We rent small handling robots to workshops for short production runs. Their grippers come back knocked and oily, and some have been run without the flow controls we supply.

We need a pneumatic angular two-jaw gripper, size 16 (16 mm cylinder bore), 800 a year.

1. Payload: 0.2 kg, held by friction on oily steel (coefficient 0.1, safety factor 2), with fingers gripping up to 32 mm from the jaw pivots.
2. Each jaw opens at least 14° beyond parallel and closes at least 3° past it.
3. Supply: filtered air at 4 to 6.5 bar, 6 nominal, from a 5/2 valve through two M5 ports on one narrow side. A stroke takes 0.1 s at most, even at 4 bar.
4. If the air fails, at least 15% of the 6 bar grip remains.
5. Running at 6.5 bar with 30 g fingers and no flow controls does no damage.
6. Each jaw survives 100 N in its swing direction at 32 mm from the pivot, 3.9 N·m sideways, and 50 N along its length.
7. At most 36 × 28 mm in plan with jaws closed, 65 mm tall and 125 g, without fingers and fittings.
8. Either broad face fits our adapter: two M4 through bolts 26.8 mm apart, a 4 mm dowel midway entering 3 mm, and a strip needing a channel 9.6 mm wide and 0.75 mm deep.
9. Fingers fit the jaws' outer faces: two M2.5 screws 6 mm apart, the first 2.6 mm from the tip, with 4 mm centring sleeves seated 2 mm deep. A part stop needs two M2.5 threads, 17 mm apart, between the jaws.
10. Two 4 mm round cylinder switches report open and closed. Their leads leave at the end away from the jaws.
11. Indoor use in oil mist; IP20 is enough.
12. We change every seal ourselves with hand tools, without a press.
13. Cost to us: about €110. We expect a general precision shop with turning, sheet work, grinding, moulding and milling, and outside suppliers for castings, forgings, heat treatment, coatings and standard parts.

The designer's answer:

**What the grip has to be**

A 0.2 kg part at friction 0.1 and safety factor 2 needs 0.2 × 9.81 × 2 / 0.1 = 39 N in all, or 20 N per jaw. At 32 mm from the pivot that is 0.63 N·m per jaw. The hardest knock in the swing direction is 100 N × 32 mm = 3.2 N·m on one jaw.

The 16 mm bore is given. With a 6 mm rod, 6 bar pushes with 121 N and pulls with 104 N.

**Turning 3 mm of stroke into 20° of swing**

The piston moves a cross bar, the yoke. Its two pins run in slotted forks on the jaws. Links would also work, but they add at least two links and two more pins, with a clearance at every joint. The cost aim favours two bought dowel pins in open slots.

The jaws pivot 12.2 mm either side of the middle and the drive pins sit at 3.7 mm, so the lever is 8.5 mm. The pins travel from 0.52 mm below the pivot line to 2.48 mm above it. That closes each jaw 3.5° past parallel and opens it 16.3°.

The payload asks for a longer lever. Full grip at 32 mm would take about 12 mm, which puts the pivots 15.6 mm from the middle. Even a 36 mm wide head would then have only 0.9 mm of metal outside each 3 mm pivot hole, and 3 mm of stroke would give only about 14° of total swing. But with 8.5 mm a 0.2 kg part could slip from long fingers, so before release the lever must grow to about 12 mm in a head 36 mm wide over the closed jaws, and the stroke to 12 × (tan 16.3° + tan 3.5°) = 4.2 mm. That gives 0.45 × 12 / 8.5 = 0.64 N·m per jaw, only just enough on my guess of friction, so the grip must be measured, and the spring, the mass, the stroke time, the blow at both ends and the thin metal at the pivots worked out again. The model still has the 8.5 mm lever, the 32 mm wide head and the 3 mm stroke.

**Keeping hold when the air fails**

A single-acting cylinder closed only by a spring would need about 129 N of spring for the same grip. At 4 bar the piston pushes with only 80 N and could not open it. So the cylinder is double-acting, with a smaller spring helping it close.

The spring has 1.1 mm wire, an 11 mm outside diameter and four active coils, which gives 3.8 N/mm. From 19 mm free it is fitted at 13 mm and works down to 10 mm, giving 23 N closed and 35 N open. Shear at 35 N is 8 × 35 × 9.9 / (π × 1.1³) = 660 MPa, or about 760 MPa with the curvature correction. At 4 bar, 45 N is left to open the jaws before friction.

With parallel jaws the closing force is 104 + 25 = 129 N. Times 8.5 mm, that is 1.10 N·m for both jaws. I estimate 0.9 N·m after seal and pin friction.

**Stops that survive a missing flow control**

Renters will leave the flow controls off, so the gripper needs its own limit. A 0.4 mm throttle in port A meters air in on opening and out on closing. A polyurethane bumper takes the blow at each end, one on the rod and one in the plug that closes the bore.

At the open end the piston has 0.6 mm before it would strike the cylinder roof. I estimate an opening blow of 0.05 to 0.07 J, which uses 0.4 to 0.5 mm of that. At the closed end the yoke stands 0.7 mm above the head's slot floor and the fork arms 0.5 mm. A wider throttle would be quicker, but the open end has little travel to spare.

**Hard faces where the jaws work**

Each drive pin bears on about 1.1 mm of each fork arm, short of its end chamfer. In normal gripping an arm carries 32 N, which gives a line-contact pressure of about 920 MPa. Soft steel would dent. The jaws are 16MnCr5, milled soft, case-hardened at pivot and fork, then ground. The finger threads lie outside the hardened zone.

The 3.2 N·m knock puts 376 N on one drive pin, 3.7 mm off the rod's axis. The yoke tries to tip over the far edge of the rod's end, 1.7 mm from the axis, which loads its M2 screw with 376 × 5.4 / 1.7 = 1.2 kN. That is about 580 MPa in a 2.07 mm² thread, so the screw is class 10.9, with 940 MPa yield. Tightening and bending must still be added. The yoke is 42CrMo4.

Sideways loads go into the walls of the head's slot. The jaws are 8.94 mm wide in a 9 mm slot and bear over 8.7 mm of height, so 3.9 N·m makes a couple of at least 450 N.

**A frame in two blocks**

Body and head together measure 32 × 24 × 41 mm. About 20 cm³ of metal is left after cutting, which in steel would weigh over 150 g. Both are aluminium 7075. A single block would save four screws, but a knocked head would then scrap the cylinder too.

At 800 a year the machined parts are cut from bar and sheet. A casting would still need its bores, ports, threads and slot machined, with the tool to pay for on top. The body is hard anodised for the sliding seal, and the head is nickel plated. The cylinder is bored from below and the bush seat is in line with it. The bush's flange also centres the head, and a pin clocks it.

The adapter's bolts leave only 0.45 mm of body outside each hole. A 36 mm body would cure that but add about 7 g, and the longer lever leaves only 9 g in hand. The bolts clamp across the full depth, so the body can stay at 32 mm; the longer lever needs only a wider head.

**Air, seals and switches**

Port A enters just above the plug. Port B feeds an upright passage, closed at the top by a pressed ball, and a notch under the cylinder roof. Nitrile O-rings suit the oil mist, and 20° lead-ins keep the seats from cutting them.

A ring magnet on the piston works the two switches. Their slots open downward through a notch in the base plate, where the leads leave. There is no other wiring. IP20 lets the jaw slot stay open, without covers.

**Assembly and overhaul**

Ball and locating pin are pressed into the body. Piston and rod go in from below, followed by the plug, retaining ring and base plate. Spring, bush and head go on from above, then the yoke. Each jaw slides onto its drive pin before its pivot pin goes through, and set screws lock the pivot pins.

Overhaul starts at the jaws and yoke, then the head, which releases the spring. The plug and piston then come out below. The pressed pins and ball stay in place.

**Check against the brief**

1. Payload: missed at 32 mm. At 6 bar and 0.45 N·m per jaw the full 0.2 kg holds out to about 23 mm; at 32 mm it is 0.14 kg. At 4 bar it is 0.1 kg, and even the 12 mm lever would give only about 0.46 N·m. Whether the full load must hold there is a question for the buyer; if so, it needs a second piston, and with it more than the 125 g allowed.
2. Swing: 16.3° open is met; 3° past parallel is sure only in nominal sizes, which give 3.5° before play. The closing margin is only 0.07 mm of piston height, of which play in slot and pivot takes 0.045 mm, so the plug's cup must be deepened by the summed tolerances and the angle measured at assembly.
3. Supply and ports: both M5 ports are in one 24 mm wide side, met. Opening at 4 bar and stroke time are to be tested; I estimate 0.06 s at 4 bar.
4. Grip without air: to be tested. The spring gives 18% at the fully closed end before friction, and seal drag can move that either way. On oily steel the spring alone will not hold 0.2 kg by friction, so heavy parts need fingers that cup them.
5. No flow controls: to be tested, the open end first.
6. Knocks: 50 N lengthwise is met, at under 10 MPa of shear in the hardened pivot pin with the grip's own load added, and about 3 MPa on its holes in 7075, which yields near 500. The swing and sideways loads are to be tested. The swing knock exceeds the air's hold, so the jaw gives way to its stop; with opening air behind it, the bumper may let the piston touch the roof, which must then be raised.
7. Size and mass: met at 32 × 24 mm, 54.9 mm at the tallest point of the swing, and an estimated 110 g. The longer lever takes up the full 36 mm of width, makes it about 57 mm tall and adds some 6 g: 3 g in the head, 2 g in the taller body and 1 g in jaws and rod.
8. Adapter: met on both faces, with bolt holes 26.8 mm apart, a 4 mm dowel hole 3 mm deep, a 9.6 × 0.75 mm channel and the thin webs named above.
9. Fingers and part stop: met, with M2.5 threads 2.6 and 8.6 mm from the tip in 4 mm seats 2 mm deep, and two 17 mm apart in the head.
10. Switches: they fit; switching is to be tested, at an estimated 6 mT.
11. IP20: met, as the 9 mm jaw slot keeps out a 12.5 mm ball.
12. Seals: met, with hex keys, screwdrivers, a spanner, a pin punch, pliers and circlip pliers.
13. Cost: not costed; quotes must be set against the €110 before release. Bar and sheet stock, bought pins and the link-free drive serve it.

design.py (build123d, millimetres) builds the pieces and their assembly, and ends with product, the parts list, where each made piece names the folder of its shop programs. Its other words: bodies: what moves as one, the first standing still; joins: how the copies of a body hold; joints: a tree, each at 0 in the pose drawn; flexible: thin and springy; stops: copies that meet at the end of a range; loops: pins that close a linkage; springs: their two ends; order: each copy with the way it comes from, and how far; show: about six seconds of the product at work; stands: false if it is held, hung or bolted down; mounted: what a wall, door or bench holds; along: threaded on before the wire is fixed; part_of: the larger machine; yearly: how many are made in a year; spec: the ratings, loads, sizes and flows of such a product; drives: what moves each axis; tools: tool points with their payload.

FILE: design.py
"""Pneumatic angular two-jaw gripper, 16 mm bore.

A double-acting piston moves a yoke, whose two pins run in the slotted forks of the jaws.
Air at port A lifts the piston and opens the jaws; air at port B and a spring close them.
"""
from math import atan, cos, degrees, hypot, pi, radians, sin, tan

from build123d import *


# Metric coarse threads: pitch and clearance hole
PITCH = {1.6: 0.35, 2: 0.4, 2.5: 0.45, 3: 0.5, 5: 0.8}
CLEARANCE = {2: 2.4, 2.5: 2.9, 3: 3.4}
SUNK_HEAD = {1.6: (3, 1), 2: (3.8, 1.2)}  # diameter and height of countersunk heads, ISO 7046 and ISO 14581
EDGE = 0.15  # edge break
MOUTH = 0.1  # chamfer at the mouth of a hole
LEAD = 0.3  # lead-in of seats and spigots
SEAL_LEAD, THIN_SEAL_LEAD = 0.5, 0.4  # lead-ins for O-rings of 1.5 and 1 mm cord, on the radius, ISO 3601-2
SEAL_LEAD_ANGLE = 20
SEAL_LEAD_L = SEAL_LEAD / tan(radians(SEAL_LEAD_ANGLE))
FIT = 0.03  # play of running and locating fits
SEALED_FIT = 0.1  # play of piston and plug in the cylinder, before anodising
PRESS = 0.02  # interference of pressed pins, twice the reamed hole's tolerance

# Outline shared by body and head
WIDTH, DEPTH = 32, 24
CORNER = 0.25
CHANNEL_W, CHANNEL_DEPTH = 9.6, 0.75  # for the adapter's centring strip

# Base plate
BASE_T, BASE_INSET = 1.2, 0.25
BASE_SCREW, BASE_SCREW_L = 1.6, 4
BASE_SCREW_X, BASE_SCREW_Y = 12, 8.6
BASE_HOLE, BASE_SCREW_SUNK = 2.2, 0.1  # the heads stay under the face
BASE_THREAD_L = 3.6
BASE_NOTCH_W, BASE_NOTCH_DEPTH = 11, 4.8  # lets the switches and their leads into the slots
BASE_SINK_D = BASE_SCREW + 2 * (SUNK_HEAD[BASE_SCREW][1] + BASE_SCREW_SUNK)

# Body; heights from its underside
BODY_H = 26.5
MOUNT_X, MOUNT_Z, MOUNT_D = 13.4, 18.6, 4.3  # through holes for M4 bolts, ISO 273 fine
CENTRING_D, CENTRING_DEPTH = 4, 3  # H7 over this depth, for an ISO 8734 dowel
BORE, BORE_TOP = 16, 15.8
BUSH_SEAT = 12
PLUG_SEAT, PLUG_SEAT_TOP = BORE + 2 * SEAL_LEAD, 7.9  # the piston's seal passes it and port A unsqueezed
RING_BORE, RING_T = 19, 1  # DIN 472
RING_Z, RING_GROOVE_D, RING_GROOVE_W = 1.5, 20, 1.1  # DIN 472
END_PLAY = 0.15  # of the plug and the bush in their seats
PORT, PORT_L = 5, 5  # M5 air ports
PORT_Y, PORT_Z = 5, 7.4  # port A in front, port B behind, with room for two 8 mm hexagon fittings
THROTTLE_D, THROTTLE_L = 0.4, 9.5  # from port A into the plug seat; meters the air in on opening and out on closing
PASSAGE_X, PASSAGE_D = -9.5, 2  # from port B up to the cylinder's roof
NOTCH_D, NOTCH_H, NOTCH_OFFSET = 12, 1.1, 5  # joins the passage to the bore
BALL_D, BALL_DEPTH, BALL_SEAT, BALL_SEAT_L = 2.5, 2.5, 2.45, 3  # pressed home to close the passage
DOWEL_D, DOWEL_L = 3, 8
DOWEL_X, DOWEL_Y, DOWEL_SLIP = 11.5, 7.5, 3.1  # clocks the head, which slips over it
SWITCH_D, SWITCH_NECK, SWITCH_SLOT_L = 4.2, 3, 15.5  # C-slots for 4 mm round cylinder switches
SWITCH_DEPTH, SWITCH_Y = 2.6, 3  # their axes under the right face: one for open, one for closed
REAM_STOCK, REAM_RUNOUT = 0.2, 0.6  # pilot drill under and beyond a blind reamed hole

# Head; heights from its underside
HEAD_H, HEAD_CHAMFER = 14.5, 2
SLOT_W = 9
SLOT_DEPTH = 10
PIVOT_X, PIVOT_Z, PIVOT_D = 12.2, 9, 3
PIVOT_L, PIVOT_END_R = 23.8, 0.6  # the pin ends just under both cheeks
CHEEK_Y = 8.5  # line of the holes in each cheek's top
HEAD_SCREW, HEAD_SCREW_X = 2.5, 6.3
COUNTERBORE_D, COUNTERBORE_MOUTH_D = 4.9, 5  # an ISO 4762 head has as much play here as its shank in the hole
HEAD_SCREW_L, COUNTERBORE_DEPTH, HEAD_THREAD_L = 12, 7.5, 5.8
ACCESSORY, SET_SCREW = 2.5, 2
ACCESSORY_L, SET_SCREW_L = 5.5, 3
CROSS_HOLE_D, CROSS_HOLE_Z = 1.6, 10.3  # meets the accessory thread
ROD_HOLE = 6.6

# Jaw; from its pivot, +x toward the middle of the gripper
JAW_T, JAW_L, JAW_TIP_CHAMFER = 7.8, 17.8, 0.2
JAW_OUT = PIVOT_X - WIDTH / 2  # flush with the head when upright
JAW_IN = JAW_OUT + JAW_T
JAW_W = SLOT_W - 2 * FIT
ARM_X = 8.2  # pivot to the centre of the arm's round end
LEVER = 8.5  # pivot to drive pin
DRIVE_PIN_D, DRIVE_PIN_L = 2.5, 8  # ISO 8734
ARM_R, ARM_FILLET, FORK_GAP = 3.5, 1.8, 5.2
HEEL_R = 3
FORK_ROOT_R = 0.5
DRIVE_SLOT_W = DRIVE_PIN_D + 2 * FIT  # also lets the grinding wheel in
FLARE_X = 10.8  # where the 45 degree lead-ins of slot and fork begin
RELIEF_X, RELIEF_D = 7.4, 2.9  # run-out of the ground slot
FINGER_EDGE, FINGER_PITCH, FINGER_SEAT = 2.6, 6, 4  # H8 seats for centring sleeves 4 x 2.6
FINGER_SEAT_DEPTH, FINGER_SCREW = 2, 2.5  # tapped through; the fingers are screwed on from outside
CLOSED_ANGLE = 3.5  # past parallel

# Yoke; from the line of its pins
YOKE_L, YOKE_W, YOKE_SCREW = 14, 4.8, 2
YOKE_ABOVE = 3  # to its top
YOKE_BELOW, YOKE_SCREW_L = 3.3, 8  # keeps the rod's slot off the pin holes, and clears the head as the bumper gives
YOKE_H = YOKE_ABOVE + YOKE_BELOW
YOKE_SINK_D = 4
YOKE_SINK_RIM = SUNK_HEAD[YOKE_SCREW][1] - (YOKE_SINK_D - YOKE_SCREW) / 2  # straight wall above the cone; the head lies flush
TANG_W, TANG_L, TANG_SEAT_L = 3.5, 2, 1.3  # the rod's flats key it to the yoke and take a DIN 475 spanner

# Piston, rod, bush, plug and spring; heights from the underside of each
STROKE = 3
PISTON_D, PISTON_T = BORE - SEALED_FIT, 3.8
FOOT_D, FOOT_H = 9.8, 2.7  # carries the magnet and lands on the plug's bumper
HUB_D, HUB_H = 8.4, 6  # guides the spring
SPRING_SEAT_D, SPRING_SEAT_L = 11.6, 2.5  # ring recess round the hub
ROD_D, ROD_SEAT_L = 6, 4
PISTON_SCREW, PISTON_SCREW_L = 3, 10
SCREW_POCKET_D, SCREW_POCKET_L = 6, 3.3
ROD_LOWER_THREAD_L, ROD_UPPER_THREAD_L = 6.5, 4.3
ROD_END_SEAL_Z = 1.8
BUSH_FLANGE_D, BUSH_FLANGE_T = 14, 3  # also the head's pilot
BUSH_SEAL_Z, ROD_SEAL_Z = 1.7, 4.6
PLUG_D, PLUG_FLANGE_D = PLUG_SEAT - SEALED_FIT, RING_BORE - SEALED_FIT
PLUG_T, PLUG_FLANGE_T, PLUG_SEAL_Z = 4.5, 1, 3
PLUG_CUP_D, PLUG_CUP_L = 13.7, 2.8  # grips the bumper and clears the magnet
PLUG_GRIP_D, PLUG_GRIP_H = 6, 1.8
MAGNET_D, MAGNET_BORE, MAGNET_T = 13, 10, 2  # about 6 mT at the switches
BUMPER_D, BUMPER_BORE, BUMPER_T = 8, 5.5, 1.5  # free size; it is stretched 8% over the rod
PLUG_BUMPER_D, PLUG_BUMPER_BORE = 14, 5  # free size
# The spring gives 3.8 N/mm: 23 N closed and 35 N open, or 510 and 760 MPa of corrected shear; it stays 2.3 short of solid
SPRING_D, SPRING_WIRE, SPRING_COILS, SPRING_FREE = 11, 1.1, 4, 19

# Metric O-rings (bore, cord) and their grooves (diameter at the floor, width): 17 to 25% squeeze
BORE_SEAL, BORE_GROOVE = (13, 1.5), (13.5, 2)
PLUG_SEAL, PLUG_GROOVE = (15, 1), (15.5, 1.4)
ROD_SEAL, ROD_GROOVE = (6, 1.5), (8.45, 2)
BUSH_SEAL, BUSH_GROOVE = (10, 1), (10.4, 1.4)
ROD_END_SEAL, ROD_END_GROOVE = (4.5, 1), (4.5, 1.4)  # shuts the way through the piston's screw hole

# Sizes that follow from those above
BASE_SCREWS = [(i * BASE_SCREW_X, j * BASE_SCREW_Y) for i, j in ((-1, -1), (1, -1), (1, 1), (-1, 1))]
HEAD_SCREWS = [(i * HEAD_SCREW_X, j * CHEEK_Y) for i, j in ((-1, -1), (1, -1), (1, 1), (-1, 1))]
SET_SCREWS = [(-PIVOT_X, -CHEEK_Y), (PIVOT_X, -CHEEK_Y)]
ACCESSORIES = [(0, -CHEEK_Y), (0, CHEEK_Y)]
SWITCHES = [(WIDTH / 2 - SWITCH_DEPTH, y) for y in (-SWITCH_Y, SWITCH_Y)]
FINGER_ZS = [JAW_L - FINGER_EDGE, JAW_L - FINGER_EDGE - FINGER_PITCH]
NOTCH_AT = tuple(v * NOTCH_OFFSET / hypot(PASSAGE_X, PORT_Y) for v in (PASSAGE_X, PORT_Y))
CHANNEL_Y = DEPTH / 2 - CHANNEL_DEPTH
CROSS_HOLE_L = CHANNEL_Y - CHEEK_Y
SET_THREAD_L = HEAD_H - PIVOT_Z - PIVOT_D / 4
RING_BORE_L = RING_Z + RING_T + PLUG_FLANGE_T + END_PLAY
DRIVE_X = PIVOT_X - LEVER
PISTON_H = FOOT_H + PISTON_T + HUB_H
PISTON_SEAL_Z = FOOT_H + PISTON_T / 2

# Heights above the floor, jaws closed
Z_HEAD = BASE_T + BODY_H
Z_PIVOT = Z_HEAD + PIVOT_Z
Z_YOKE = Z_PIVOT - LEVER * tan(radians(CLOSED_ANGLE))
Z_PLUG = BASE_T + RING_Z + RING_T
Z_PLUG_BUMPER = Z_PLUG + PLUG_T - PLUG_CUP_L
Z_PISTON = Z_PLUG_BUMPER + BUMPER_T
Z_SPRING = Z_PISTON + FOOT_H + PISTON_T - SPRING_SEAT_L
Z_BUMPER = Z_PISTON + PISTON_H
Z_ROD = Z_BUMPER - ROD_SEAT_L
Z_BUSH = Z_BUMPER + BUMPER_T + STROKE
ROD_L = round(Z_YOKE - YOKE_BELOW + TANG_SEAT_L - Z_ROD, 2)  # its end bears on the floor of the yoke's slot
SHANK_L = ROD_L - TANG_L
BUSH_SPIGOT_L = Z_HEAD + END_PLAY - Z_BUSH  # the spring holds the flange up against the head
BUSH_L = BUSH_SPIGOT_L + BUSH_FLANGE_T
SPRING_FITTED = Z_BUSH - Z_SPRING
OPEN_ANGLE = degrees(atan((Z_YOKE + STROKE - Z_PIVOT) / LEVER))  # 16 degrees

# Air: 6 bar nominal, 6.5 at most
BAR, MOST_BAR = 6, 6.5
PUSH_AREA = pi / 4 * BORE**2
PULL_AREA = PUSH_AREA - pi / 4 * ROD_D**2

STANDING = (Align.CENTER, Align.CENTER, Align.MIN)
HANGING = (Align.CENTER, Align.CENTER, Align.MAX)
UP, DOWN, LEFT, RIGHT, FRONT, REAR = (0, 0, 1), (0, 0, -1), (-1, 0, 0), (1, 0, 0), (0, -1, 0), (0, 1, 0)


# Features that several pieces share

def facing(normal, *points):
    """Places for holes in a face that looks along normal."""
    return Locations(*[Plane(origin=p, z_dir=normal).location for p in points])


def hole(d, depth, mouth=0.0, angle=45):
    """A hole at each current place, with a chamfer of width mouth at angle to its axis."""
    Cylinder(d / 2, depth, align=HANGING, mode=Mode.SUBTRACT)
    if mouth:
        Cone(d / 2, d / 2 + mouth, mouth / tan(radians(angle)), align=HANGING, mode=Mode.SUBTRACT)


def core_hole(thread, length):
    """Diameter and depth of the drill for a blind thread."""
    return thread - PITCH[thread], length + 2 * PITCH[thread]


def pilot_hole(d, depth):
    """Diameter and depth of the drill for a blind reamed hole."""
    return round(d - REAM_STOCK + 0.01, 1), depth + REAM_RUNOUT


def tapped_hole(thread, length):
    hole(*core_hole(thread, length))
    hole(thread, length, MOUTH)


def reamed_hole(d, depth, mouth=LEAD):
    hole(*pilot_hole(d, depth))
    hole(d, depth, mouth)


def groove_section(inner_d, outer_d, width, z):
    """Section of a ring groove about Z, centred on height z."""
    with BuildSketch(Plane.XZ) as section:
        with Locations(((inner_d + outer_d) / 4, z)):
            Rectangle((outer_d - inner_d) / 2, width)
    return section.sketch


def housing_outline(inset=0.0):
    """Plan of base plate, body and head: a rectangle with a channel in each long side."""
    with BuildSketch() as plan:
        Rectangle(WIDTH - 2 * inset, DEPTH - 2 * inset)
        chamfer(plan.vertices(), CORNER)
        with Locations((0, -DEPTH / 2), (0, DEPTH / 2)):
            Rectangle(CHANNEL_W, 2 * (CHANNEL_DEPTH + inset), mode=Mode.SUBTRACT)
        if not inset:
            rows = plan.vertices().filter_by_position(Axis.X, -CHANNEL_W, CHANNEL_W).group_by(Axis.Y)
            chamfer(rows[0] + rows[-1], EDGE)
    return plan.sketch


def rim(part, d, z):
    """The circular edges of diameter d at height z."""
    circles = part.edges().filter_by(GeomType.CIRCLE)
    return [e for e in circles if abs(2 * e.radius - d) < 1e-4 and abs(e.arc_center.Z - z) < 1e-4]


# Made pieces

def make_base_plate():
    with BuildPart() as plate:
        extrude(housing_outline(BASE_INSET), BASE_T)
        with Locations((WIDTH / 2 - BASE_INSET, 0, 0)):
            Box(2 * BASE_NOTCH_DEPTH, BASE_NOTCH_W, BASE_T, align=STANDING, mode=Mode.SUBTRACT)
        with facing(DOWN, *[(x, y, 0) for x, y in BASE_SCREWS]):
            hole(BASE_HOLE, BASE_T, (BASE_SINK_D - BASE_HOLE) / 2)
    return plate.part


def make_body():
    with BuildPart() as body:
        extrude(housing_outline(), BODY_H)
        levels = body.edges().group_by(Axis.Z)
        chamfer(levels[0] + levels[-1], EDGE)

        # Cylinder, with the seats of plug, retaining ring and bush
        with facing(DOWN, (0, 0, 0)):
            hole(RING_BORE, RING_BORE_L, LEAD)
        with facing(DOWN, (0, 0, RING_BORE_L)):
            hole(PLUG_SEAT, PLUG_SEAT_TOP - RING_BORE_L, THIN_SEAL_LEAD, SEAL_LEAD_ANGLE)
        with facing(DOWN, (0, 0, PLUG_SEAT_TOP)):
            hole(BORE, BORE_TOP - PLUG_SEAT_TOP, SEAL_LEAD, SEAL_LEAD_ANGLE)
        with facing(UP, (0, 0, BODY_H)):
            hole(BUSH_SEAT, BODY_H - BORE_TOP, THIN_SEAL_LEAD, SEAL_LEAD_ANGLE)
        revolve(groove_section(BORE, RING_GROOVE_D, RING_GROOVE_W, RING_Z + RING_GROOVE_W / 2), Axis.Z, mode=Mode.SUBTRACT)

        # Air ways
        with facing(LEFT, (-WIDTH / 2, -PORT_Y, PORT_Z), (-WIDTH / 2, PORT_Y, PORT_Z)):
            tapped_hole(PORT, PORT_L)
        with facing(LEFT, (-WIDTH / 2, -PORT_Y, PORT_Z)):
            hole(THROTTLE_D, THROTTLE_L)
        with facing(UP, (PASSAGE_X, PORT_Y, BODY_H)):
            hole(PASSAGE_D, BODY_H - PORT_Z)
            reamed_hole(BALL_SEAT, BALL_SEAT_L)
        with facing(UP, (*NOTCH_AT, BORE_TOP)):
            hole(NOTCH_D, NOTCH_H)

        # Mounting faces, front and rear
        for normal, side in ((FRONT, -1), (REAR, 1)):
            with facing(normal, *[(x, side * DEPTH / 2, MOUNT_Z) for x in (-MOUNT_X, MOUNT_X)]):
                hole(MOUNT_D, DEPTH, MOUTH)
            with facing(normal, (0, side * CHANNEL_Y, MOUNT_Z)):
                reamed_hole(CENTRING_D, CENTRING_DEPTH, EDGE)

        # Switch slots in the right face, open toward the underside
        with facing(DOWN, *[(x, y, 0) for x, y in SWITCHES]):
            hole(SWITCH_D, SWITCH_SLOT_L, LEAD)
        with BuildSketch(Plane.YZ.offset(WIDTH / 2)):
            with Locations(*[(y, 0) for _, y in SWITCHES]):
                SlotOverall(2 * (SWITCH_SLOT_L - LEAD), SWITCH_NECK, rotation=90)
        extrude(amount=-SWITCH_DEPTH, mode=Mode.SUBTRACT)

        # Fastenings of head and base plate
        with facing(UP, *[(x, y, BODY_H) for x, y in HEAD_SCREWS]):
            tapped_hole(HEAD_SCREW, HEAD_THREAD_L)
        with facing(UP, (DOWEL_X, DOWEL_Y, BODY_H)):
            reamed_hole(DOWEL_D - PRESS, DOWEL_L / 2)
        with facing(DOWN, *[(x, y, 0) for x, y in BASE_SCREWS]):
            tapped_hole(BASE_SCREW, BASE_THREAD_L)
    return body.part


def make_head():
    with BuildPart() as head:
        extrude(housing_outline(), HEAD_H)
        levels = head.edges().group_by(Axis.Z)
        chamfer(levels[0] + levels[-1], EDGE)

        # Two chamfered cheeks with the jaw slot between them
        with BuildSketch(Plane.YZ) as cheeks:
            Rectangle(DEPTH, HEAD_H, align=(Align.CENTER, Align.MIN))
            chamfer(cheeks.vertices().group_by(Axis.Y)[-1], HEAD_CHAMFER)
            with Locations((0, HEAD_H)):
                Rectangle(SLOT_W, 2 * SLOT_DEPTH, mode=Mode.SUBTRACT)
            chamfer(cheeks.vertices().group_by(Axis.Y)[-1].sort_by(Axis.X)[1:3], LEAD)
        extrude(amount=WIDTH, both=True, mode=Mode.INTERSECT)

        # Pivots and their set screws
        for normal, side in ((FRONT, -1), (REAR, 1)):
            with facing(normal, *[(x, side * DEPTH / 2, PIVOT_Z) for x in (-PIVOT_X, PIVOT_X)]):
                hole(PIVOT_D, DEPTH / 2, EDGE)
            with facing(normal, (0, side * CHANNEL_Y, CROSS_HOLE_Z)):
                hole(CROSS_HOLE_D, CROSS_HOLE_L)
        with facing(UP, *[(x, y, HEAD_H) for x, y in SET_SCREWS]):
            tapped_hole(SET_SCREW, SET_THREAD_L)

        # Accessory threads and the screws into the body
        with facing(UP, *[(x, y, HEAD_H) for x, y in ACCESSORIES]):
            tapped_hole(ACCESSORY, ACCESSORY_L)
        with facing(UP, *[(x, y, HEAD_H) for x, y in HEAD_SCREWS]):
            hole(CLEARANCE[HEAD_SCREW], HEAD_H)
            hole(COUNTERBORE_D, COUNTERBORE_DEPTH, (COUNTERBORE_MOUTH_D - COUNTERBORE_D) / 2)

        # Pilot on the bush, way for the rod, locating pin
        with facing(DOWN, (0, 0, 0)):
            hole(BUSH_FLANGE_D, BUSH_FLANGE_T + END_PLAY, LEAD)
            hole(ROD_HOLE, HEAD_H - SLOT_DEPTH)
        with facing(DOWN, (DOWEL_X, DOWEL_Y, 0)):
            reamed_hole(DOWEL_SLIP, DOWEL_L / 2 + LEAD)
    return head.part


def jaw_outline():
    """Side view of a jaw, flat in XY: the finger seat and the round-ended lever."""
    with BuildSketch() as side:
        with BuildLine():
            Polyline((ARM_X, ARM_R), (JAW_IN, ARM_R), (JAW_IN, JAW_L), (JAW_OUT, JAW_L), (JAW_OUT, -ARM_R), (ARM_X, -ARM_R))
            CenterArc((ARM_X, 0), ARM_R, -90, 180)
        make_face()
        fillet(side.vertices().sort_by_distance((JAW_IN, ARM_R, 0))[0], ARM_FILLET)
        fillet(side.vertices().sort_by_distance((JAW_OUT, -ARM_R, 0))[0], HEEL_R)
        chamfer(side.vertices().group_by(Axis.Y)[-1], JAW_TIP_CHAMFER)
    return side.sketch


def flare(width):
    """Lead-in at the lever's end for an opening of this width."""
    half, run = width / 2, ARM_X + ARM_R - FLARE_X
    Polygon((FLARE_X, half), (FLARE_X, -half), (FLARE_X + run, -half - run), (FLARE_X + run, half + run), align=None)


def make_jaw():
    with BuildPart() as jaw:
        extrude(Plane.XZ * jaw_outline(), JAW_W / 2, both=True)

        # Fork round the yoke
        with BuildSketch() as gap:
            with Locations((JAW_IN, 0)):
                RectangleRounded(2 * ARM_X, FORK_GAP, FORK_ROOT_R, align=(Align.MIN, Align.CENTER))
            flare(FORK_GAP)
        extrude(amount=JAW_L / 2, both=True, mode=Mode.SUBTRACT)

        # Pivot bore, and the open slot of the drive pin
        with BuildSketch(Plane.XZ):
            Circle((PIVOT_D + FIT) / 2)
            with Locations((RELIEF_X, 0)):
                Circle(RELIEF_D / 2)
                Rectangle(ARM_X, DRIVE_SLOT_W, align=(Align.MIN, Align.CENTER))
            flare(DRIVE_SLOT_W)
        extrude(amount=JAW_W, both=True, mode=Mode.SUBTRACT)
        for normal, side in ((FRONT, -1), (REAR, 1)):
            with facing(normal, (0, side * JAW_W / 2, 0)):
                hole(PIVOT_D + FIT, JAW_W, LEAD)

        # Finger screws and centring sleeves
        with facing(LEFT, *[(JAW_OUT, 0, z) for z in FINGER_ZS]):
            hole(FINGER_SCREW, JAW_T)
            hole(FINGER_SEAT, FINGER_SEAT_DEPTH, EDGE)
    return jaw.part


def make_yoke():
    with BuildPart() as yoke:
        with BuildSketch(Plane.XZ) as side:
            with Locations((0, -YOKE_BELOW)):
                Rectangle(YOKE_L, YOKE_H, align=(Align.CENTER, Align.MIN))
                chamfer(side.vertices(), EDGE)
                Rectangle(TANG_W, 2 * TANG_SEAT_L, mode=Mode.SUBTRACT)
            chamfer(side.vertices().group_by(Axis.Y)[0].sort_by(Axis.X)[1:3], LEAD)
        extrude(amount=YOKE_W / 2, both=True)
        for normal, way in ((FRONT, -1), (REAR, 1)):
            with facing(normal, *[(x, way * YOKE_W / 2, 0) for x in (-DRIVE_X, DRIVE_X)]):
                hole(DRIVE_PIN_D - PRESS, YOKE_W, LEAD)
        with facing(UP, (0, 0, YOKE_ABOVE)):
            hole(YOKE_SINK_D, YOKE_SINK_RIM)
        with facing(UP, (0, 0, YOKE_ABOVE - YOKE_SINK_RIM)):
            hole(CLEARANCE[YOKE_SCREW], YOKE_H, (YOKE_SINK_D - CLEARANCE[YOKE_SCREW]) / 2)
    return yoke.part


def make_piston():
    with BuildPart() as piston:
        Cylinder(FOOT_D / 2, FOOT_H, align=STANDING)
        with Locations((0, 0, FOOT_H)):
            Cylinder(PISTON_D / 2, PISTON_T, align=STANDING)
            Cylinder(HUB_D / 2, PISTON_T + HUB_H, align=STANDING)
        chamfer(rim(piston, FOOT_D, 0) + rim(piston, PISTON_D, FOOT_H + PISTON_T), LEAD)
        chamfer(rim(piston, HUB_D, PISTON_H), EDGE)
        revolve(groove_section(HUB_D, SPRING_SEAT_D, SPRING_SEAT_L, FOOT_H + PISTON_T - SPRING_SEAT_L / 2), Axis.Z, mode=Mode.SUBTRACT)
        revolve(groove_section(BORE_GROOVE[0], BORE, BORE_GROOVE[1], PISTON_SEAL_Z), Axis.Z, mode=Mode.SUBTRACT)
        with facing(UP, (0, 0, PISTON_H)):
            hole(CLEARANCE[PISTON_SCREW], PISTON_H)
            hole(ROD_D, ROD_SEAT_L, THIN_SEAL_LEAD, SEAL_LEAD_ANGLE)
        with facing(DOWN, (0, 0, 0)):
            hole(SCREW_POCKET_D, SCREW_POCKET_L)
    return piston.part


def make_piston_rod():
    with BuildPart() as rod:
        shank = (ROD_D - FIT) / 2
        tang = shank - SEAL_LEAD  # passes the rod seal without touching it
        with BuildSketch(Plane.XZ):
            Polygon((0, 0), (shank - LEAD, 0), (shank, LEAD), (shank, SHANK_L - SEAL_LEAD_L), (tang, SHANK_L),
                    (tang, ROD_L - LEAD), (tang - LEAD, ROD_L), (0, ROD_L), align=None)
        revolve(axis=Axis.Z)
        with BuildSketch(Plane.XY.offset(SHANK_L)):
            Rectangle(ROD_D, ROD_D)
            Rectangle(TANG_W - FIT, ROD_D, mode=Mode.SUBTRACT)
        extrude(amount=TANG_L, mode=Mode.SUBTRACT)
        revolve(groove_section(ROD_END_GROOVE[0], ROD_D, ROD_END_GROOVE[1], ROD_END_SEAL_Z), Axis.Z, mode=Mode.SUBTRACT)
        with facing(DOWN, (0, 0, 0)):
            tapped_hole(PISTON_SCREW, ROD_LOWER_THREAD_L)
        with facing(UP, (0, 0, ROD_L)):
            tapped_hole(YOKE_SCREW, ROD_UPPER_THREAD_L)
    return rod.part


def make_rod_bush():
    with BuildPart() as bush:
        Cylinder((BUSH_SEAT - FIT) / 2, BUSH_SPIGOT_L, align=STANDING)
        with Locations((0, 0, BUSH_SPIGOT_L)):
            Cylinder((BUSH_FLANGE_D - FIT) / 2, BUSH_FLANGE_T, align=STANDING)
        chamfer(rim(bush, BUSH_SEAT - FIT, 0) + rim(bush, BUSH_FLANGE_D - FIT, BUSH_L), LEAD)
        for normal, z in ((DOWN, 0), (UP, BUSH_L)):
            with facing(normal, (0, 0, z)):
                hole(ROD_D, BUSH_L, LEAD)
        revolve(groove_section(BUSH_GROOVE[0], BUSH_SEAT, BUSH_GROOVE[1], BUSH_SEAL_Z), Axis.Z, mode=Mode.SUBTRACT)
        revolve(groove_section(ROD_D / 2, *ROD_GROOVE, ROD_SEAL_Z), Axis.Z, mode=Mode.SUBTRACT)
    return bush.part


def make_bore_plug():
    with BuildPart() as plug:
        Cylinder(PLUG_FLANGE_D / 2, PLUG_FLANGE_T, align=STANDING)
        Cylinder(PLUG_D / 2, PLUG_T, align=STANDING)
        Cylinder(PLUG_GRIP_D / 2, PLUG_GRIP_H, align=HANGING)
        chamfer(rim(plug, PLUG_D, PLUG_T) + rim(plug, PLUG_GRIP_D, -PLUG_GRIP_H), LEAD)
        revolve(groove_section(PLUG_GROOVE[0], PLUG_SEAT, PLUG_GROOVE[1], PLUG_SEAL_Z), Axis.Z, mode=Mode.SUBTRACT)
        with facing(UP, (0, 0, PLUG_T)):
            hole(PLUG_CUP_D, PLUG_CUP_L, LEAD)
    return plug.part


def make_tube(outer_d, inner_d, length):
    with BuildPart() as tube:
        with BuildSketch():
            Circle(outer_d / 2)
            Circle(inner_d / 2, mode=Mode.SUBTRACT)
        extrude(amount=length)
    return tube.part


def make_grip_spring():
    return make_tube(SPRING_D, SPRING_D - 2 * SPRING_WIRE, SPRING_FITTED)


# Bought parts

def make_bumper():
    return make_tube(BUMPER_D, BUMPER_BORE, BUMPER_T)


def make_plug_bumper():
    return make_tube(PLUG_BUMPER_D, PLUG_BUMPER_BORE, BUMPER_T)


def make_magnet():
    with BuildPart() as magnet:
        add(make_tube(MAGNET_D, MAGNET_BORE, MAGNET_T))
        chamfer(magnet.edges().filter_by(GeomType.CIRCLE), EDGE)
    return magnet.part


def make_o_ring(bore, cord):
    with BuildPart() as ring:
        Torus((bore + cord) / 2, cord / 2)
    return ring.part


def make_cap_screw(d, length):
    """ISO 4762."""
    head_d, key = {2.5: (4.5, 2), 3: (5.5, 2.5)}[d]
    with BuildPart() as screw:
        Cylinder(head_d / 2, d, align=STANDING)
        Cylinder(d / 2, length, align=HANGING)
        chamfer(rim(screw, head_d, d) + rim(screw, d, -length), d / 10)
        with BuildSketch(Plane.XY.offset(d)):
            RegularPolygon(key / 2, 6, major_radius=False)
        extrude(amount=-0.55 * d, mode=Mode.SUBTRACT)
    return screw.part


def make_countersunk_screw(d, length):
    """ISO 7046 and ISO 14581."""
    head_d, head_h = SUNK_HEAD[d]
    key, key_depth = 0.65 * d, 0.35 * d
    with BuildPart() as screw:
        with BuildSketch(Plane.XZ):
            Polygon((0, 0), (0, -length), (d / 2, -length), (d / 2, -head_h), (head_d / 2, (head_d - d) / 2 - head_h), (head_d / 2, 0), align=None)
        revolve(axis=Axis.Z)
        chamfer(rim(screw, d, -length), d / 10)
        with BuildSketch():
            RegularPolygon(key / 2, 6, major_radius=False)
        extrude(amount=-key_depth, mode=Mode.SUBTRACT)
    return screw.part


def make_set_screw():
    """ISO 4026."""
    key, key_depth = 0.9, 1.2
    with BuildPart() as screw:
        Cylinder(SET_SCREW / 2, SET_SCREW_L, align=HANGING)
        chamfer(rim(screw, SET_SCREW, -SET_SCREW_L), SET_SCREW / 8)
        with BuildSketch():
            RegularPolygon(key / 2, 6, major_radius=False)
        extrude(amount=-key_depth, mode=Mode.SUBTRACT)
    return screw.part


def make_pivot_pin():
    """DIN 5402 needle roller with rounded ends."""
    with BuildPart() as pin:
        Cylinder(PIVOT_D / 2, PIVOT_L)
        fillet(pin.edges().filter_by(GeomType.CIRCLE), PIVOT_END_R)
    return pin.part


def make_dowel(d, length):
    """ISO 8734."""
    with BuildPart() as pin:
        Cylinder(d / 2, length)
        chamfer(pin.edges().filter_by(GeomType.CIRCLE), LEAD)
    return pin.part


def make_sealing_ball():
    with BuildPart() as ball:
        Sphere(BALL_D / 2)
    return ball.part


def make_retaining_ring():
    """DIN 472, as it sits in its groove."""
    inner_d, offset, gap, lug_d, eye_d, lug_x, lug_y = 16.6, 0.5, 2.6, 3.6, 2, 7, 3
    with BuildPart() as ring:
        with BuildSketch():
            Circle(RING_GROOVE_D / 2)
            with Locations((offset, 0)):
                Circle(inner_d / 2, mode=Mode.SUBTRACT)
            Rectangle(RING_GROOVE_D, 2 * gap, align=(Align.MIN, Align.CENTER), mode=Mode.SUBTRACT)
            with Locations((lug_x, -lug_y), (lug_x, lug_y)):
                Circle(lug_d / 2)
                Circle(eye_d / 2, mode=Mode.SUBTRACT)
        extrude(amount=RING_T)
    return ring.part


if __name__ == "__main__":
    jaw = make_jaw()
    drive_pin = make_dowel(DRIVE_PIN_D, DRIVE_PIN_L)
    pivot_pin = make_pivot_pin()
    set_screw = make_set_screw()
    head_screw = make_cap_screw(HEAD_SCREW, HEAD_SCREW_L)
    base_screw = make_countersunk_screw(BASE_SCREW, BASE_SCREW_L)
    along_y, upside_down = (90, 0, 0), (180, 0, 0)

    assembly = Compound(children=[
        Location((0, 0, BASE_T)) * make_body(),  # Body-1
        Location((0, 0, Z_HEAD)) * make_head(),  # Head-1
        Location((0, 0, 0)) * make_base_plate(),  # Base plate-1
        Location((-PIVOT_X, 0, Z_PIVOT), (0, CLOSED_ANGLE, 0)) * jaw,  # Jaw-1
        Location((PIVOT_X, 0, Z_PIVOT), (0, -CLOSED_ANGLE, 180)) * jaw,  # Jaw-2
        Location((0, 0, Z_YOKE)) * make_yoke(),  # Yoke-1
        Location((0, 0, Z_PISTON)) * make_piston(),  # Piston-1
        Location((0, 0, Z_ROD)) * make_piston_rod(),  # Piston rod-1
        Location((0, 0, Z_BUSH)) * make_rod_bush(),  # Rod bush-1
        Location((0, 0, Z_PLUG)) * make_bore_plug(),  # Bore plug-1
        Location((0, 0, Z_SPRING)) * make_grip_spring(),  # Grip spring-1
        Location((0, 0, Z_BUMPER)) * make_bumper(),  # Bumper-1
        Location((0, 0, Z_PLUG_BUMPER)) * make_plug_bumper(),  # Plug bumper-1
        Location((0, 0, Z_PISTON + FOOT_H - MAGNET_T)) * make_magnet(),  # Magnet-1
        Location((0, 0, Z_PISTON + PISTON_SEAL_Z)) * make_o_ring(*BORE_SEAL),  # Piston seal-1
        Location((0, 0, Z_PLUG + PLUG_SEAL_Z)) * make_o_ring(*PLUG_SEAL),  # Plug seal-1
        Location((0, 0, Z_BUSH + ROD_SEAL_Z)) * make_o_ring(*ROD_SEAL),  # Rod seal-1
        Location((0, 0, Z_BUSH + BUSH_SEAL_Z)) * make_o_ring(*BUSH_SEAL),  # Bush seal-1
        Location((0, 0, Z_ROD + ROD_END_SEAL_Z)) * make_o_ring(*ROD_END_SEAL),  # Rod end seal-1
        Location((0, 0, BASE_T + RING_Z)) * make_retaining_ring(),  # Retaining ring-1
        Location((PASSAGE_X, PORT_Y, Z_HEAD - BALL_DEPTH)) * make_sealing_ball(),  # Sealing ball-1
        Location((DOWEL_X, DOWEL_Y, Z_HEAD)) * make_dowel(DOWEL_D, DOWEL_L),  # Locating pin-1
        *[Location((x, 0, Z_YOKE), along_y) * drive_pin for x in (-DRIVE_X, DRIVE_X)],  # Drive pin
        *[Location((x, 0, Z_PIVOT), along_y) * pivot_pin for x in (-PIVOT_X, PIVOT_X)],  # Pivot pin
        *[Location((x, y, Z_PIVOT + PIVOT_D / 2 + SET_SCREW_L)) * set_screw for x, y in SET_SCREWS],  # Set screw
        *[Location((x, y, Z_HEAD + HEAD_H - COUNTERBORE_DEPTH)) * head_screw for x, y in HEAD_SCREWS],  # Head screw
        *[Location((x, y, BASE_SCREW_SUNK), upside_down) * base_screw for x, y in BASE_SCREWS],  # Base screw
        Location((0, 0, Z_PISTON + SCREW_POCKET_L), upside_down) * make_cap_screw(PISTON_SCREW, PISTON_SCREW_L),  # Piston screw-1
        Location((0, 0, Z_YOKE + YOKE_ABOVE)) * make_countersunk_screw(YOKE_SCREW, YOKE_SCREW_L),  # Yoke screw-1
    ])


def countersunk_entry(standard, d, length, grade):
    thread = {"male": True, "d": d, "pitch": PITCH[d], "from": [0, 0, -SUNK_HEAD[d][1]], "to": [0, 0, -length]}
    return {"bought": f"countersunk screw {standard} M{d}x{length}, class {grade}, zinc flake", "material": "bolt steel 23MnB4",
            "finish": "zinc steel", "threads": [thread]}


def o_ring_entry(bore, cord):
    return {"bought": f"ORING {bore}x{cord}", "material": "rubber NBR", "finish": "black rubber"}


def bumper_entry(bore, d):
    return {"bought": f"polyurethane buffer washer {bore}x{d}x{BUMPER_T}, 90 Shore A", "material": "TPU", "finish": "#d8b45a plastic"}


def dowel_entry(d, length):
    return {"bought": f"hardened dowel pin ISO 8734 {d}x{length}", "material": "bearing steel 100Cr6", "finish": "steel"}


HARD_ANODISED = "#96928c anodised aluminium"
SWING = CLOSED_ANGLE + OPEN_ANGLE
UNHOOK = 7.5  # a jaw slides this far along its slot to clear pin and yoke
UNHOOK_X, UNHOOK_Z = UNHOOK * cos(radians(CLOSED_ANGLE)), UNHOOK * sin(radians(CLOSED_ANGLE))
TIP_X = PIVOT_X - JAW_L * sin(radians(CLOSED_ANGLE))
TIP_Z = Z_PIVOT + JAW_L * cos(radians(CLOSED_ANGLE))

product = {
    "name": "Pneumatic angular two-jaw gripper, size 16",
    "yearly": 800,
    "pieces": {
        "Body": {"folder": "body", "material": "aluminium 7075-T6", "finish": HARD_ANODISED},
        "Head": {"folder": "head", "material": "aluminium 7075-T6", "finish": "#bab8b2 satin nickel"},
        "Base plate": {"folder": "base_plate", "material": "aluminium 6061-T6", "finish": HARD_ANODISED},
        "Jaw": {"folder": "jaw", "material": "case-hardening steel 16MnCr5", "finish": "blackened steel"},
        "Yoke": {"folder": "yoke", "material": "alloy steel 42CrMo4", "finish": "blackened steel"},
        "Piston": {"folder": "piston", "material": "aluminium 6061-T6", "finish": "anodised aluminium"},
        "Piston rod": {"folder": "piston_rod", "material": "stainless steel 303", "finish": "stainless steel"},
        "Rod bush": {"folder": "rod_bush", "material": "phosphor bronze", "finish": "bronze"},
        "Bore plug": {"folder": "bore_plug", "material": "aluminium 6061-T6", "finish": "anodised aluminium"},
        "Grip spring": {"folder": "grip_spring", "material": "spring steel", "finish": "#55565a phosphated steel"},
        "Bumper": bumper_entry(BUMPER_BORE, BUMPER_D),
        "Plug bumper": bumper_entry(PLUG_BUMPER_BORE, PLUG_BUMPER_D),
        "Magnet": {"bought": f"NdFeB ring magnet {MAGNET_D}x{MAGNET_BORE}x{MAGNET_T}", "material": "NdFeB", "finish": "nickel", "grams": 0.8},
        "Piston seal": o_ring_entry(*BORE_SEAL),
        "Plug seal": o_ring_entry(*PLUG_SEAL),
        "Rod seal": o_ring_entry(*ROD_SEAL),
        "Bush seal": o_ring_entry(*BUSH_SEAL),
        "Rod end seal": o_ring_entry(*ROD_END_SEAL),
        "Retaining ring": {"bought": f"internal circlip DIN 472 {RING_BORE}x{RING_T}", "material": "spring steel", "finish": "blackened steel", "flexible": True},
        "Sealing ball": {"bought": f"BALL {BALL_D}"},
        "Locating pin": dowel_entry(DOWEL_D, DOWEL_L),
        "Drive pin": dowel_entry(DRIVE_PIN_D, DRIVE_PIN_L),
        "Pivot pin": {"bought": f"hardened needle roller DIN 5402 {PIVOT_D}x{PIVOT_L}", "material": "bearing steel 100Cr6", "finish": "#85837f steel"},
        "Set screw": {"bought": f"ISO4026 M{SET_SCREW}x{SET_SCREW_L}"},
        "Head screw": {"bought": f"ISO4762 M{HEAD_SCREW}x{HEAD_SCREW_L}"},
        "Piston screw": {"bought": f"ISO4762 M{PISTON_SCREW}x{PISTON_SCREW_L}"},
        "Base screw": countersunk_entry("ISO 7046", BASE_SCREW, BASE_SCREW_L, "8.8"),
        "Yoke screw": countersunk_entry("ISO 14581", YOKE_SCREW, YOKE_SCREW_L, "10.9"),
    },
    "bodies": {
        "frame": ["Body-1", "Head-1", "Base plate-1"],
        "piston": ["Piston-1", "Piston rod-1", "Piston screw-1", "Piston seal-1", "Rod end seal-1", "Magnet-1",
                   "Bumper-1", "Yoke-1", "Yoke screw-1", "Drive pin-1", "Drive pin-2"],
        "left jaw": ["Jaw-1"],
        "right jaw": ["Jaw-2"],
    },
    "joins": [
        ["Drive pin-1", "Yoke-1", "press"],
        ["Drive pin-2", "Yoke-1", "press"],
        ["Locating pin-1", "Body-1", "press"],
        ["Sealing ball-1", "Body-1", "press"],
        ["Bumper-1", "Piston rod-1", "press"],
        ["Plug bumper-1", "Bore plug-1", "press"],
        ["Magnet-1", "Piston-1", "glue"],
    ],
    "joints": [
        {"name": "piston", "type": "slide", "on": "frame", "moves": "piston", "at": [0, 0, Z_BUSH], "axis": UP, "range": [0, STROKE]},
        {"name": "left jaw", "type": "hinge", "on": "frame", "moves": "left jaw", "at": [-PIVOT_X, 0, Z_PIVOT], "axis": FRONT, "range": [0, SWING]},
        {"name": "right jaw", "type": "hinge", "on": "frame", "moves": "right jaw", "at": [PIVOT_X, 0, Z_PIVOT], "axis": REAR, "range": [0, SWING]},
    ],
    "loops": [
        {"between": [name, "piston"], "type": "slot", "at": [side * DRIVE_X, 0, Z_YOKE], "axis": REAR,
         "along": [side * cos(radians(CLOSED_ANGLE)), 0, sin(radians(CLOSED_ANGLE))]}
        for name, side in (("left jaw", -1), ("right jaw", 1))
    ],
    "stops": [
        {"joint": "piston", "at": 0, "between": ["Piston-1", "Plug bumper-1"]},
        {"joint": "piston", "at": STROKE, "between": ["Bumper-1", "Rod bush-1"]},
    ],
    "springs": [{"copy": "Grip spring-1", "from": ["piston", [0, 0, Z_SPRING]], "to": ["frame", [0, 0, Z_BUSH]]}],
    # The only supply is air, 4 to 6.5 bar, from the host's 5/2 valve to ports A and B; there are no electrics.
    # The host's two cylinder switches clamp in the C-slots and read the piston's magnet.
    # Closing at 6 bar: (104 N of air + 23 N of spring) x 8.5 mm = 1.08 N m for both jaws, about 0.9 after friction.
    # The host's meter-out flow controls set the working speed; without them the throttle keeps the blow at either end within its bumper.
    # Rated and peak are the air's pull at 6 and 6.5 bar; it pushes a sixth harder, against the spring
    "drives": [{"joint": "piston", "by": ["Body-1", "Piston-1"], "rated": round(PULL_AREA * BAR / 10),
                "peak": round(PULL_AREA * MOST_BAR / 10), "speed": 60, "brake": False}],
    # The user's fingers hold 0.2 kg between them; half of it stands at each jaw's tip
    "tools": [
        {"on": "Jaw-1", "at": [-TIP_X, 0, TIP_Z], "payload_kg": 0.1},
        {"on": "Jaw-2", "at": [TIP_X, 0, TIP_Z], "payload_kg": 0.1},
    ],
    # Seals, pins and slots are greased, and every screw is set with medium thread locker.
    "order": [
        {"put": ["Body-1"]},
        {"put": ["Sealing ball-1", "Locating pin-1"], "from": UP, "travel": 10},
        {"group": "rod", "steps": [
            {"put": ["Piston rod-1"]},
            {"put": ["Rod end seal-1"], "from": DOWN, "travel": 5},
        ]},
        {"group": "piston", "steps": [
            {"put": ["Piston-1"]},
            {"put": ["Magnet-1"], "from": DOWN, "travel": 6},
            {"put": ["Piston seal-1"], "from": UP, "travel": 12},
            {"put": ["@rod"], "from": UP, "travel": 10},
            {"put": ["Piston screw-1"], "from": DOWN, "travel": 16},  # 1 N m, against the rod's flats
            {"put": ["Bumper-1"], "from": UP, "travel": 20},
        ]},
        {"put": ["@piston"], "from": DOWN, "travel": 38},  # no spring bears on it yet, and its seal holds it in the bore
        {"group": "plug", "steps": [
            {"put": ["Bore plug-1"]},
            {"put": ["Plug seal-1"], "from": UP, "travel": 6},
            {"put": ["Plug bumper-1"], "from": UP, "travel": 6},
        ]},
        {"put": ["@plug"], "from": DOWN, "travel": 12},
        {"put": ["Retaining ring-1"], "from": DOWN, "travel": 8},
        {"put": ["Base plate-1"], "from": DOWN, "travel": 8},
        {"put": [f"Base screw-{n}" for n in (1, 2, 3, 4)], "from": DOWN, "travel": 10},
        {"put": ["Grip spring-1"], "from": UP, "travel": 28},
        {"group": "bush", "steps": [
            {"put": ["Rod bush-1"]},
            {"put": ["Rod seal-1"], "from": UP, "travel": 8},
            {"put": ["Bush seal-1"], "from": DOWN, "travel": 8},
        ]},
        {"put": ["@bush"], "from": UP, "travel": 15},  # it rests on the spring, centred by the rod
        {"put": ["Head-1"], "from": UP, "travel": 15},  # one arm presses it home with 23 N while the other drives the screws
        {"put": [f"Head screw-{n}" for n in (1, 2, 3, 4)], "from": UP, "travel": 24},
        {"group": "yoke", "steps": [
            {"put": ["Yoke-1"]},
            {"put": ["Drive pin-1", "Drive pin-2"], "from": FRONT, "travel": 10},  # to a stop in the press fixture
        ]},
        {"put": ["@yoke"], "from": UP, "travel": 15},
        {"put": ["Yoke screw-1"], "from": UP, "travel": 20},  # the other arm holds the yoke, and with it the keyed rod
        # One arm lowers a jaw into the slot's end and slides it on to its drive pin; the other pushes the pivot pin in
        {"put": ["Jaw-1"], "path": [[-UNHOOK_X, 0, UNHOOK_Z], [0, 0, 15]]},
        {"put": ["Pivot pin-1"], "from": FRONT, "travel": 28},
        {"put": ["Jaw-2"], "path": [[UNHOOK_X, 0, UNHOOK_Z], [0, 0, 15]]},
        {"put": ["Pivot pin-2"], "from": FRONT, "travel": 28},
        {"put": ["Set screw-1", "Set screw-2"], "from": UP, "travel": 20},
    ],
    "show": [
        {"move": {"piston": STROKE}, "seconds": 1.2},
        {"move": {"piston": Z_PIVOT - Z_YOKE}, "seconds": 1.4},
        {"move": {"piston": STROKE}, "seconds": 1},
        {"move": {"piston": 0}, "seconds": 1.2},
        {"move": {"piston": STROKE}, "seconds": 0.6},
        {"move": {"piston": 0}, "seconds": 0.6},
    ],
    "stands": False,  # in use it is bolted to an arm by the two holes through the body
    "mounted": ["Body-1"],
    "part_of": "handling robot",
    "spec": {
        "size": [WIDTH, DEPTH, 54.7],
        "grams": 110,
        "ip": 20,
        "mates": [["Body-1", f"M{PORT}"], ["Body-1", f"holes {2 * MOUNT_X}"], ["Head-1", f"M{ACCESSORY}"],
                  ["Jaw-1", f"M{FINGER_SCREW}"], ["Jaw-2", f"M{FINGER_SCREW}"]],
        "work": [{"drive": "piston", "by": "fluid", "out": "left jaw", "travel": round(SWING, 1), "newtons": 900, "rated": round(PULL_AREA * BAR / 10)}],
        "loads": [
            {"in": "Body-1", "bar": MOST_BAR},
            {"on": "Jaw-1", "newtons": 50, "way": DOWN, "at": [-TIP_X, 0, TIP_Z]},
            {"on": "Jaw-2", "newtons": 180, "way": RIGHT, "at": [TIP_X, 0, TIP_Z]},  # the moment of 100 N on a 32 mm finger
            {"on": "Jaw-1", "newtons": 220, "way": REAR, "at": [-TIP_X, 0, TIP_Z]},  # 3.9 N m sideways
            {"joint": "left jaw", "newton_metres": 0.55},
            {"joint": "right jaw", "newton_metres": 0.55},
        ],
        # Each way ends in its chamber of the cylinder, and the air leaves by the port it came in
        "flows": [
            {"of": "air", "bar": BAR, "in": [1 - WIDTH / 2, -PORT_Y, BASE_T + PORT_Z], "out": [(BORE + MAGNET_D) / 4, 0, BASE_T + PORT_Z], "bore": THROTTLE_D},
            {"of": "air", "bar": BAR, "in": [1 - WIDTH / 2, PORT_Y, BASE_T + PORT_Z], "out": [(BORE + SPRING_D) / 4, 0, BASE_T + BORE_TOP - NOTCH_H / 2], "bore": 1},
        ],
    },
}
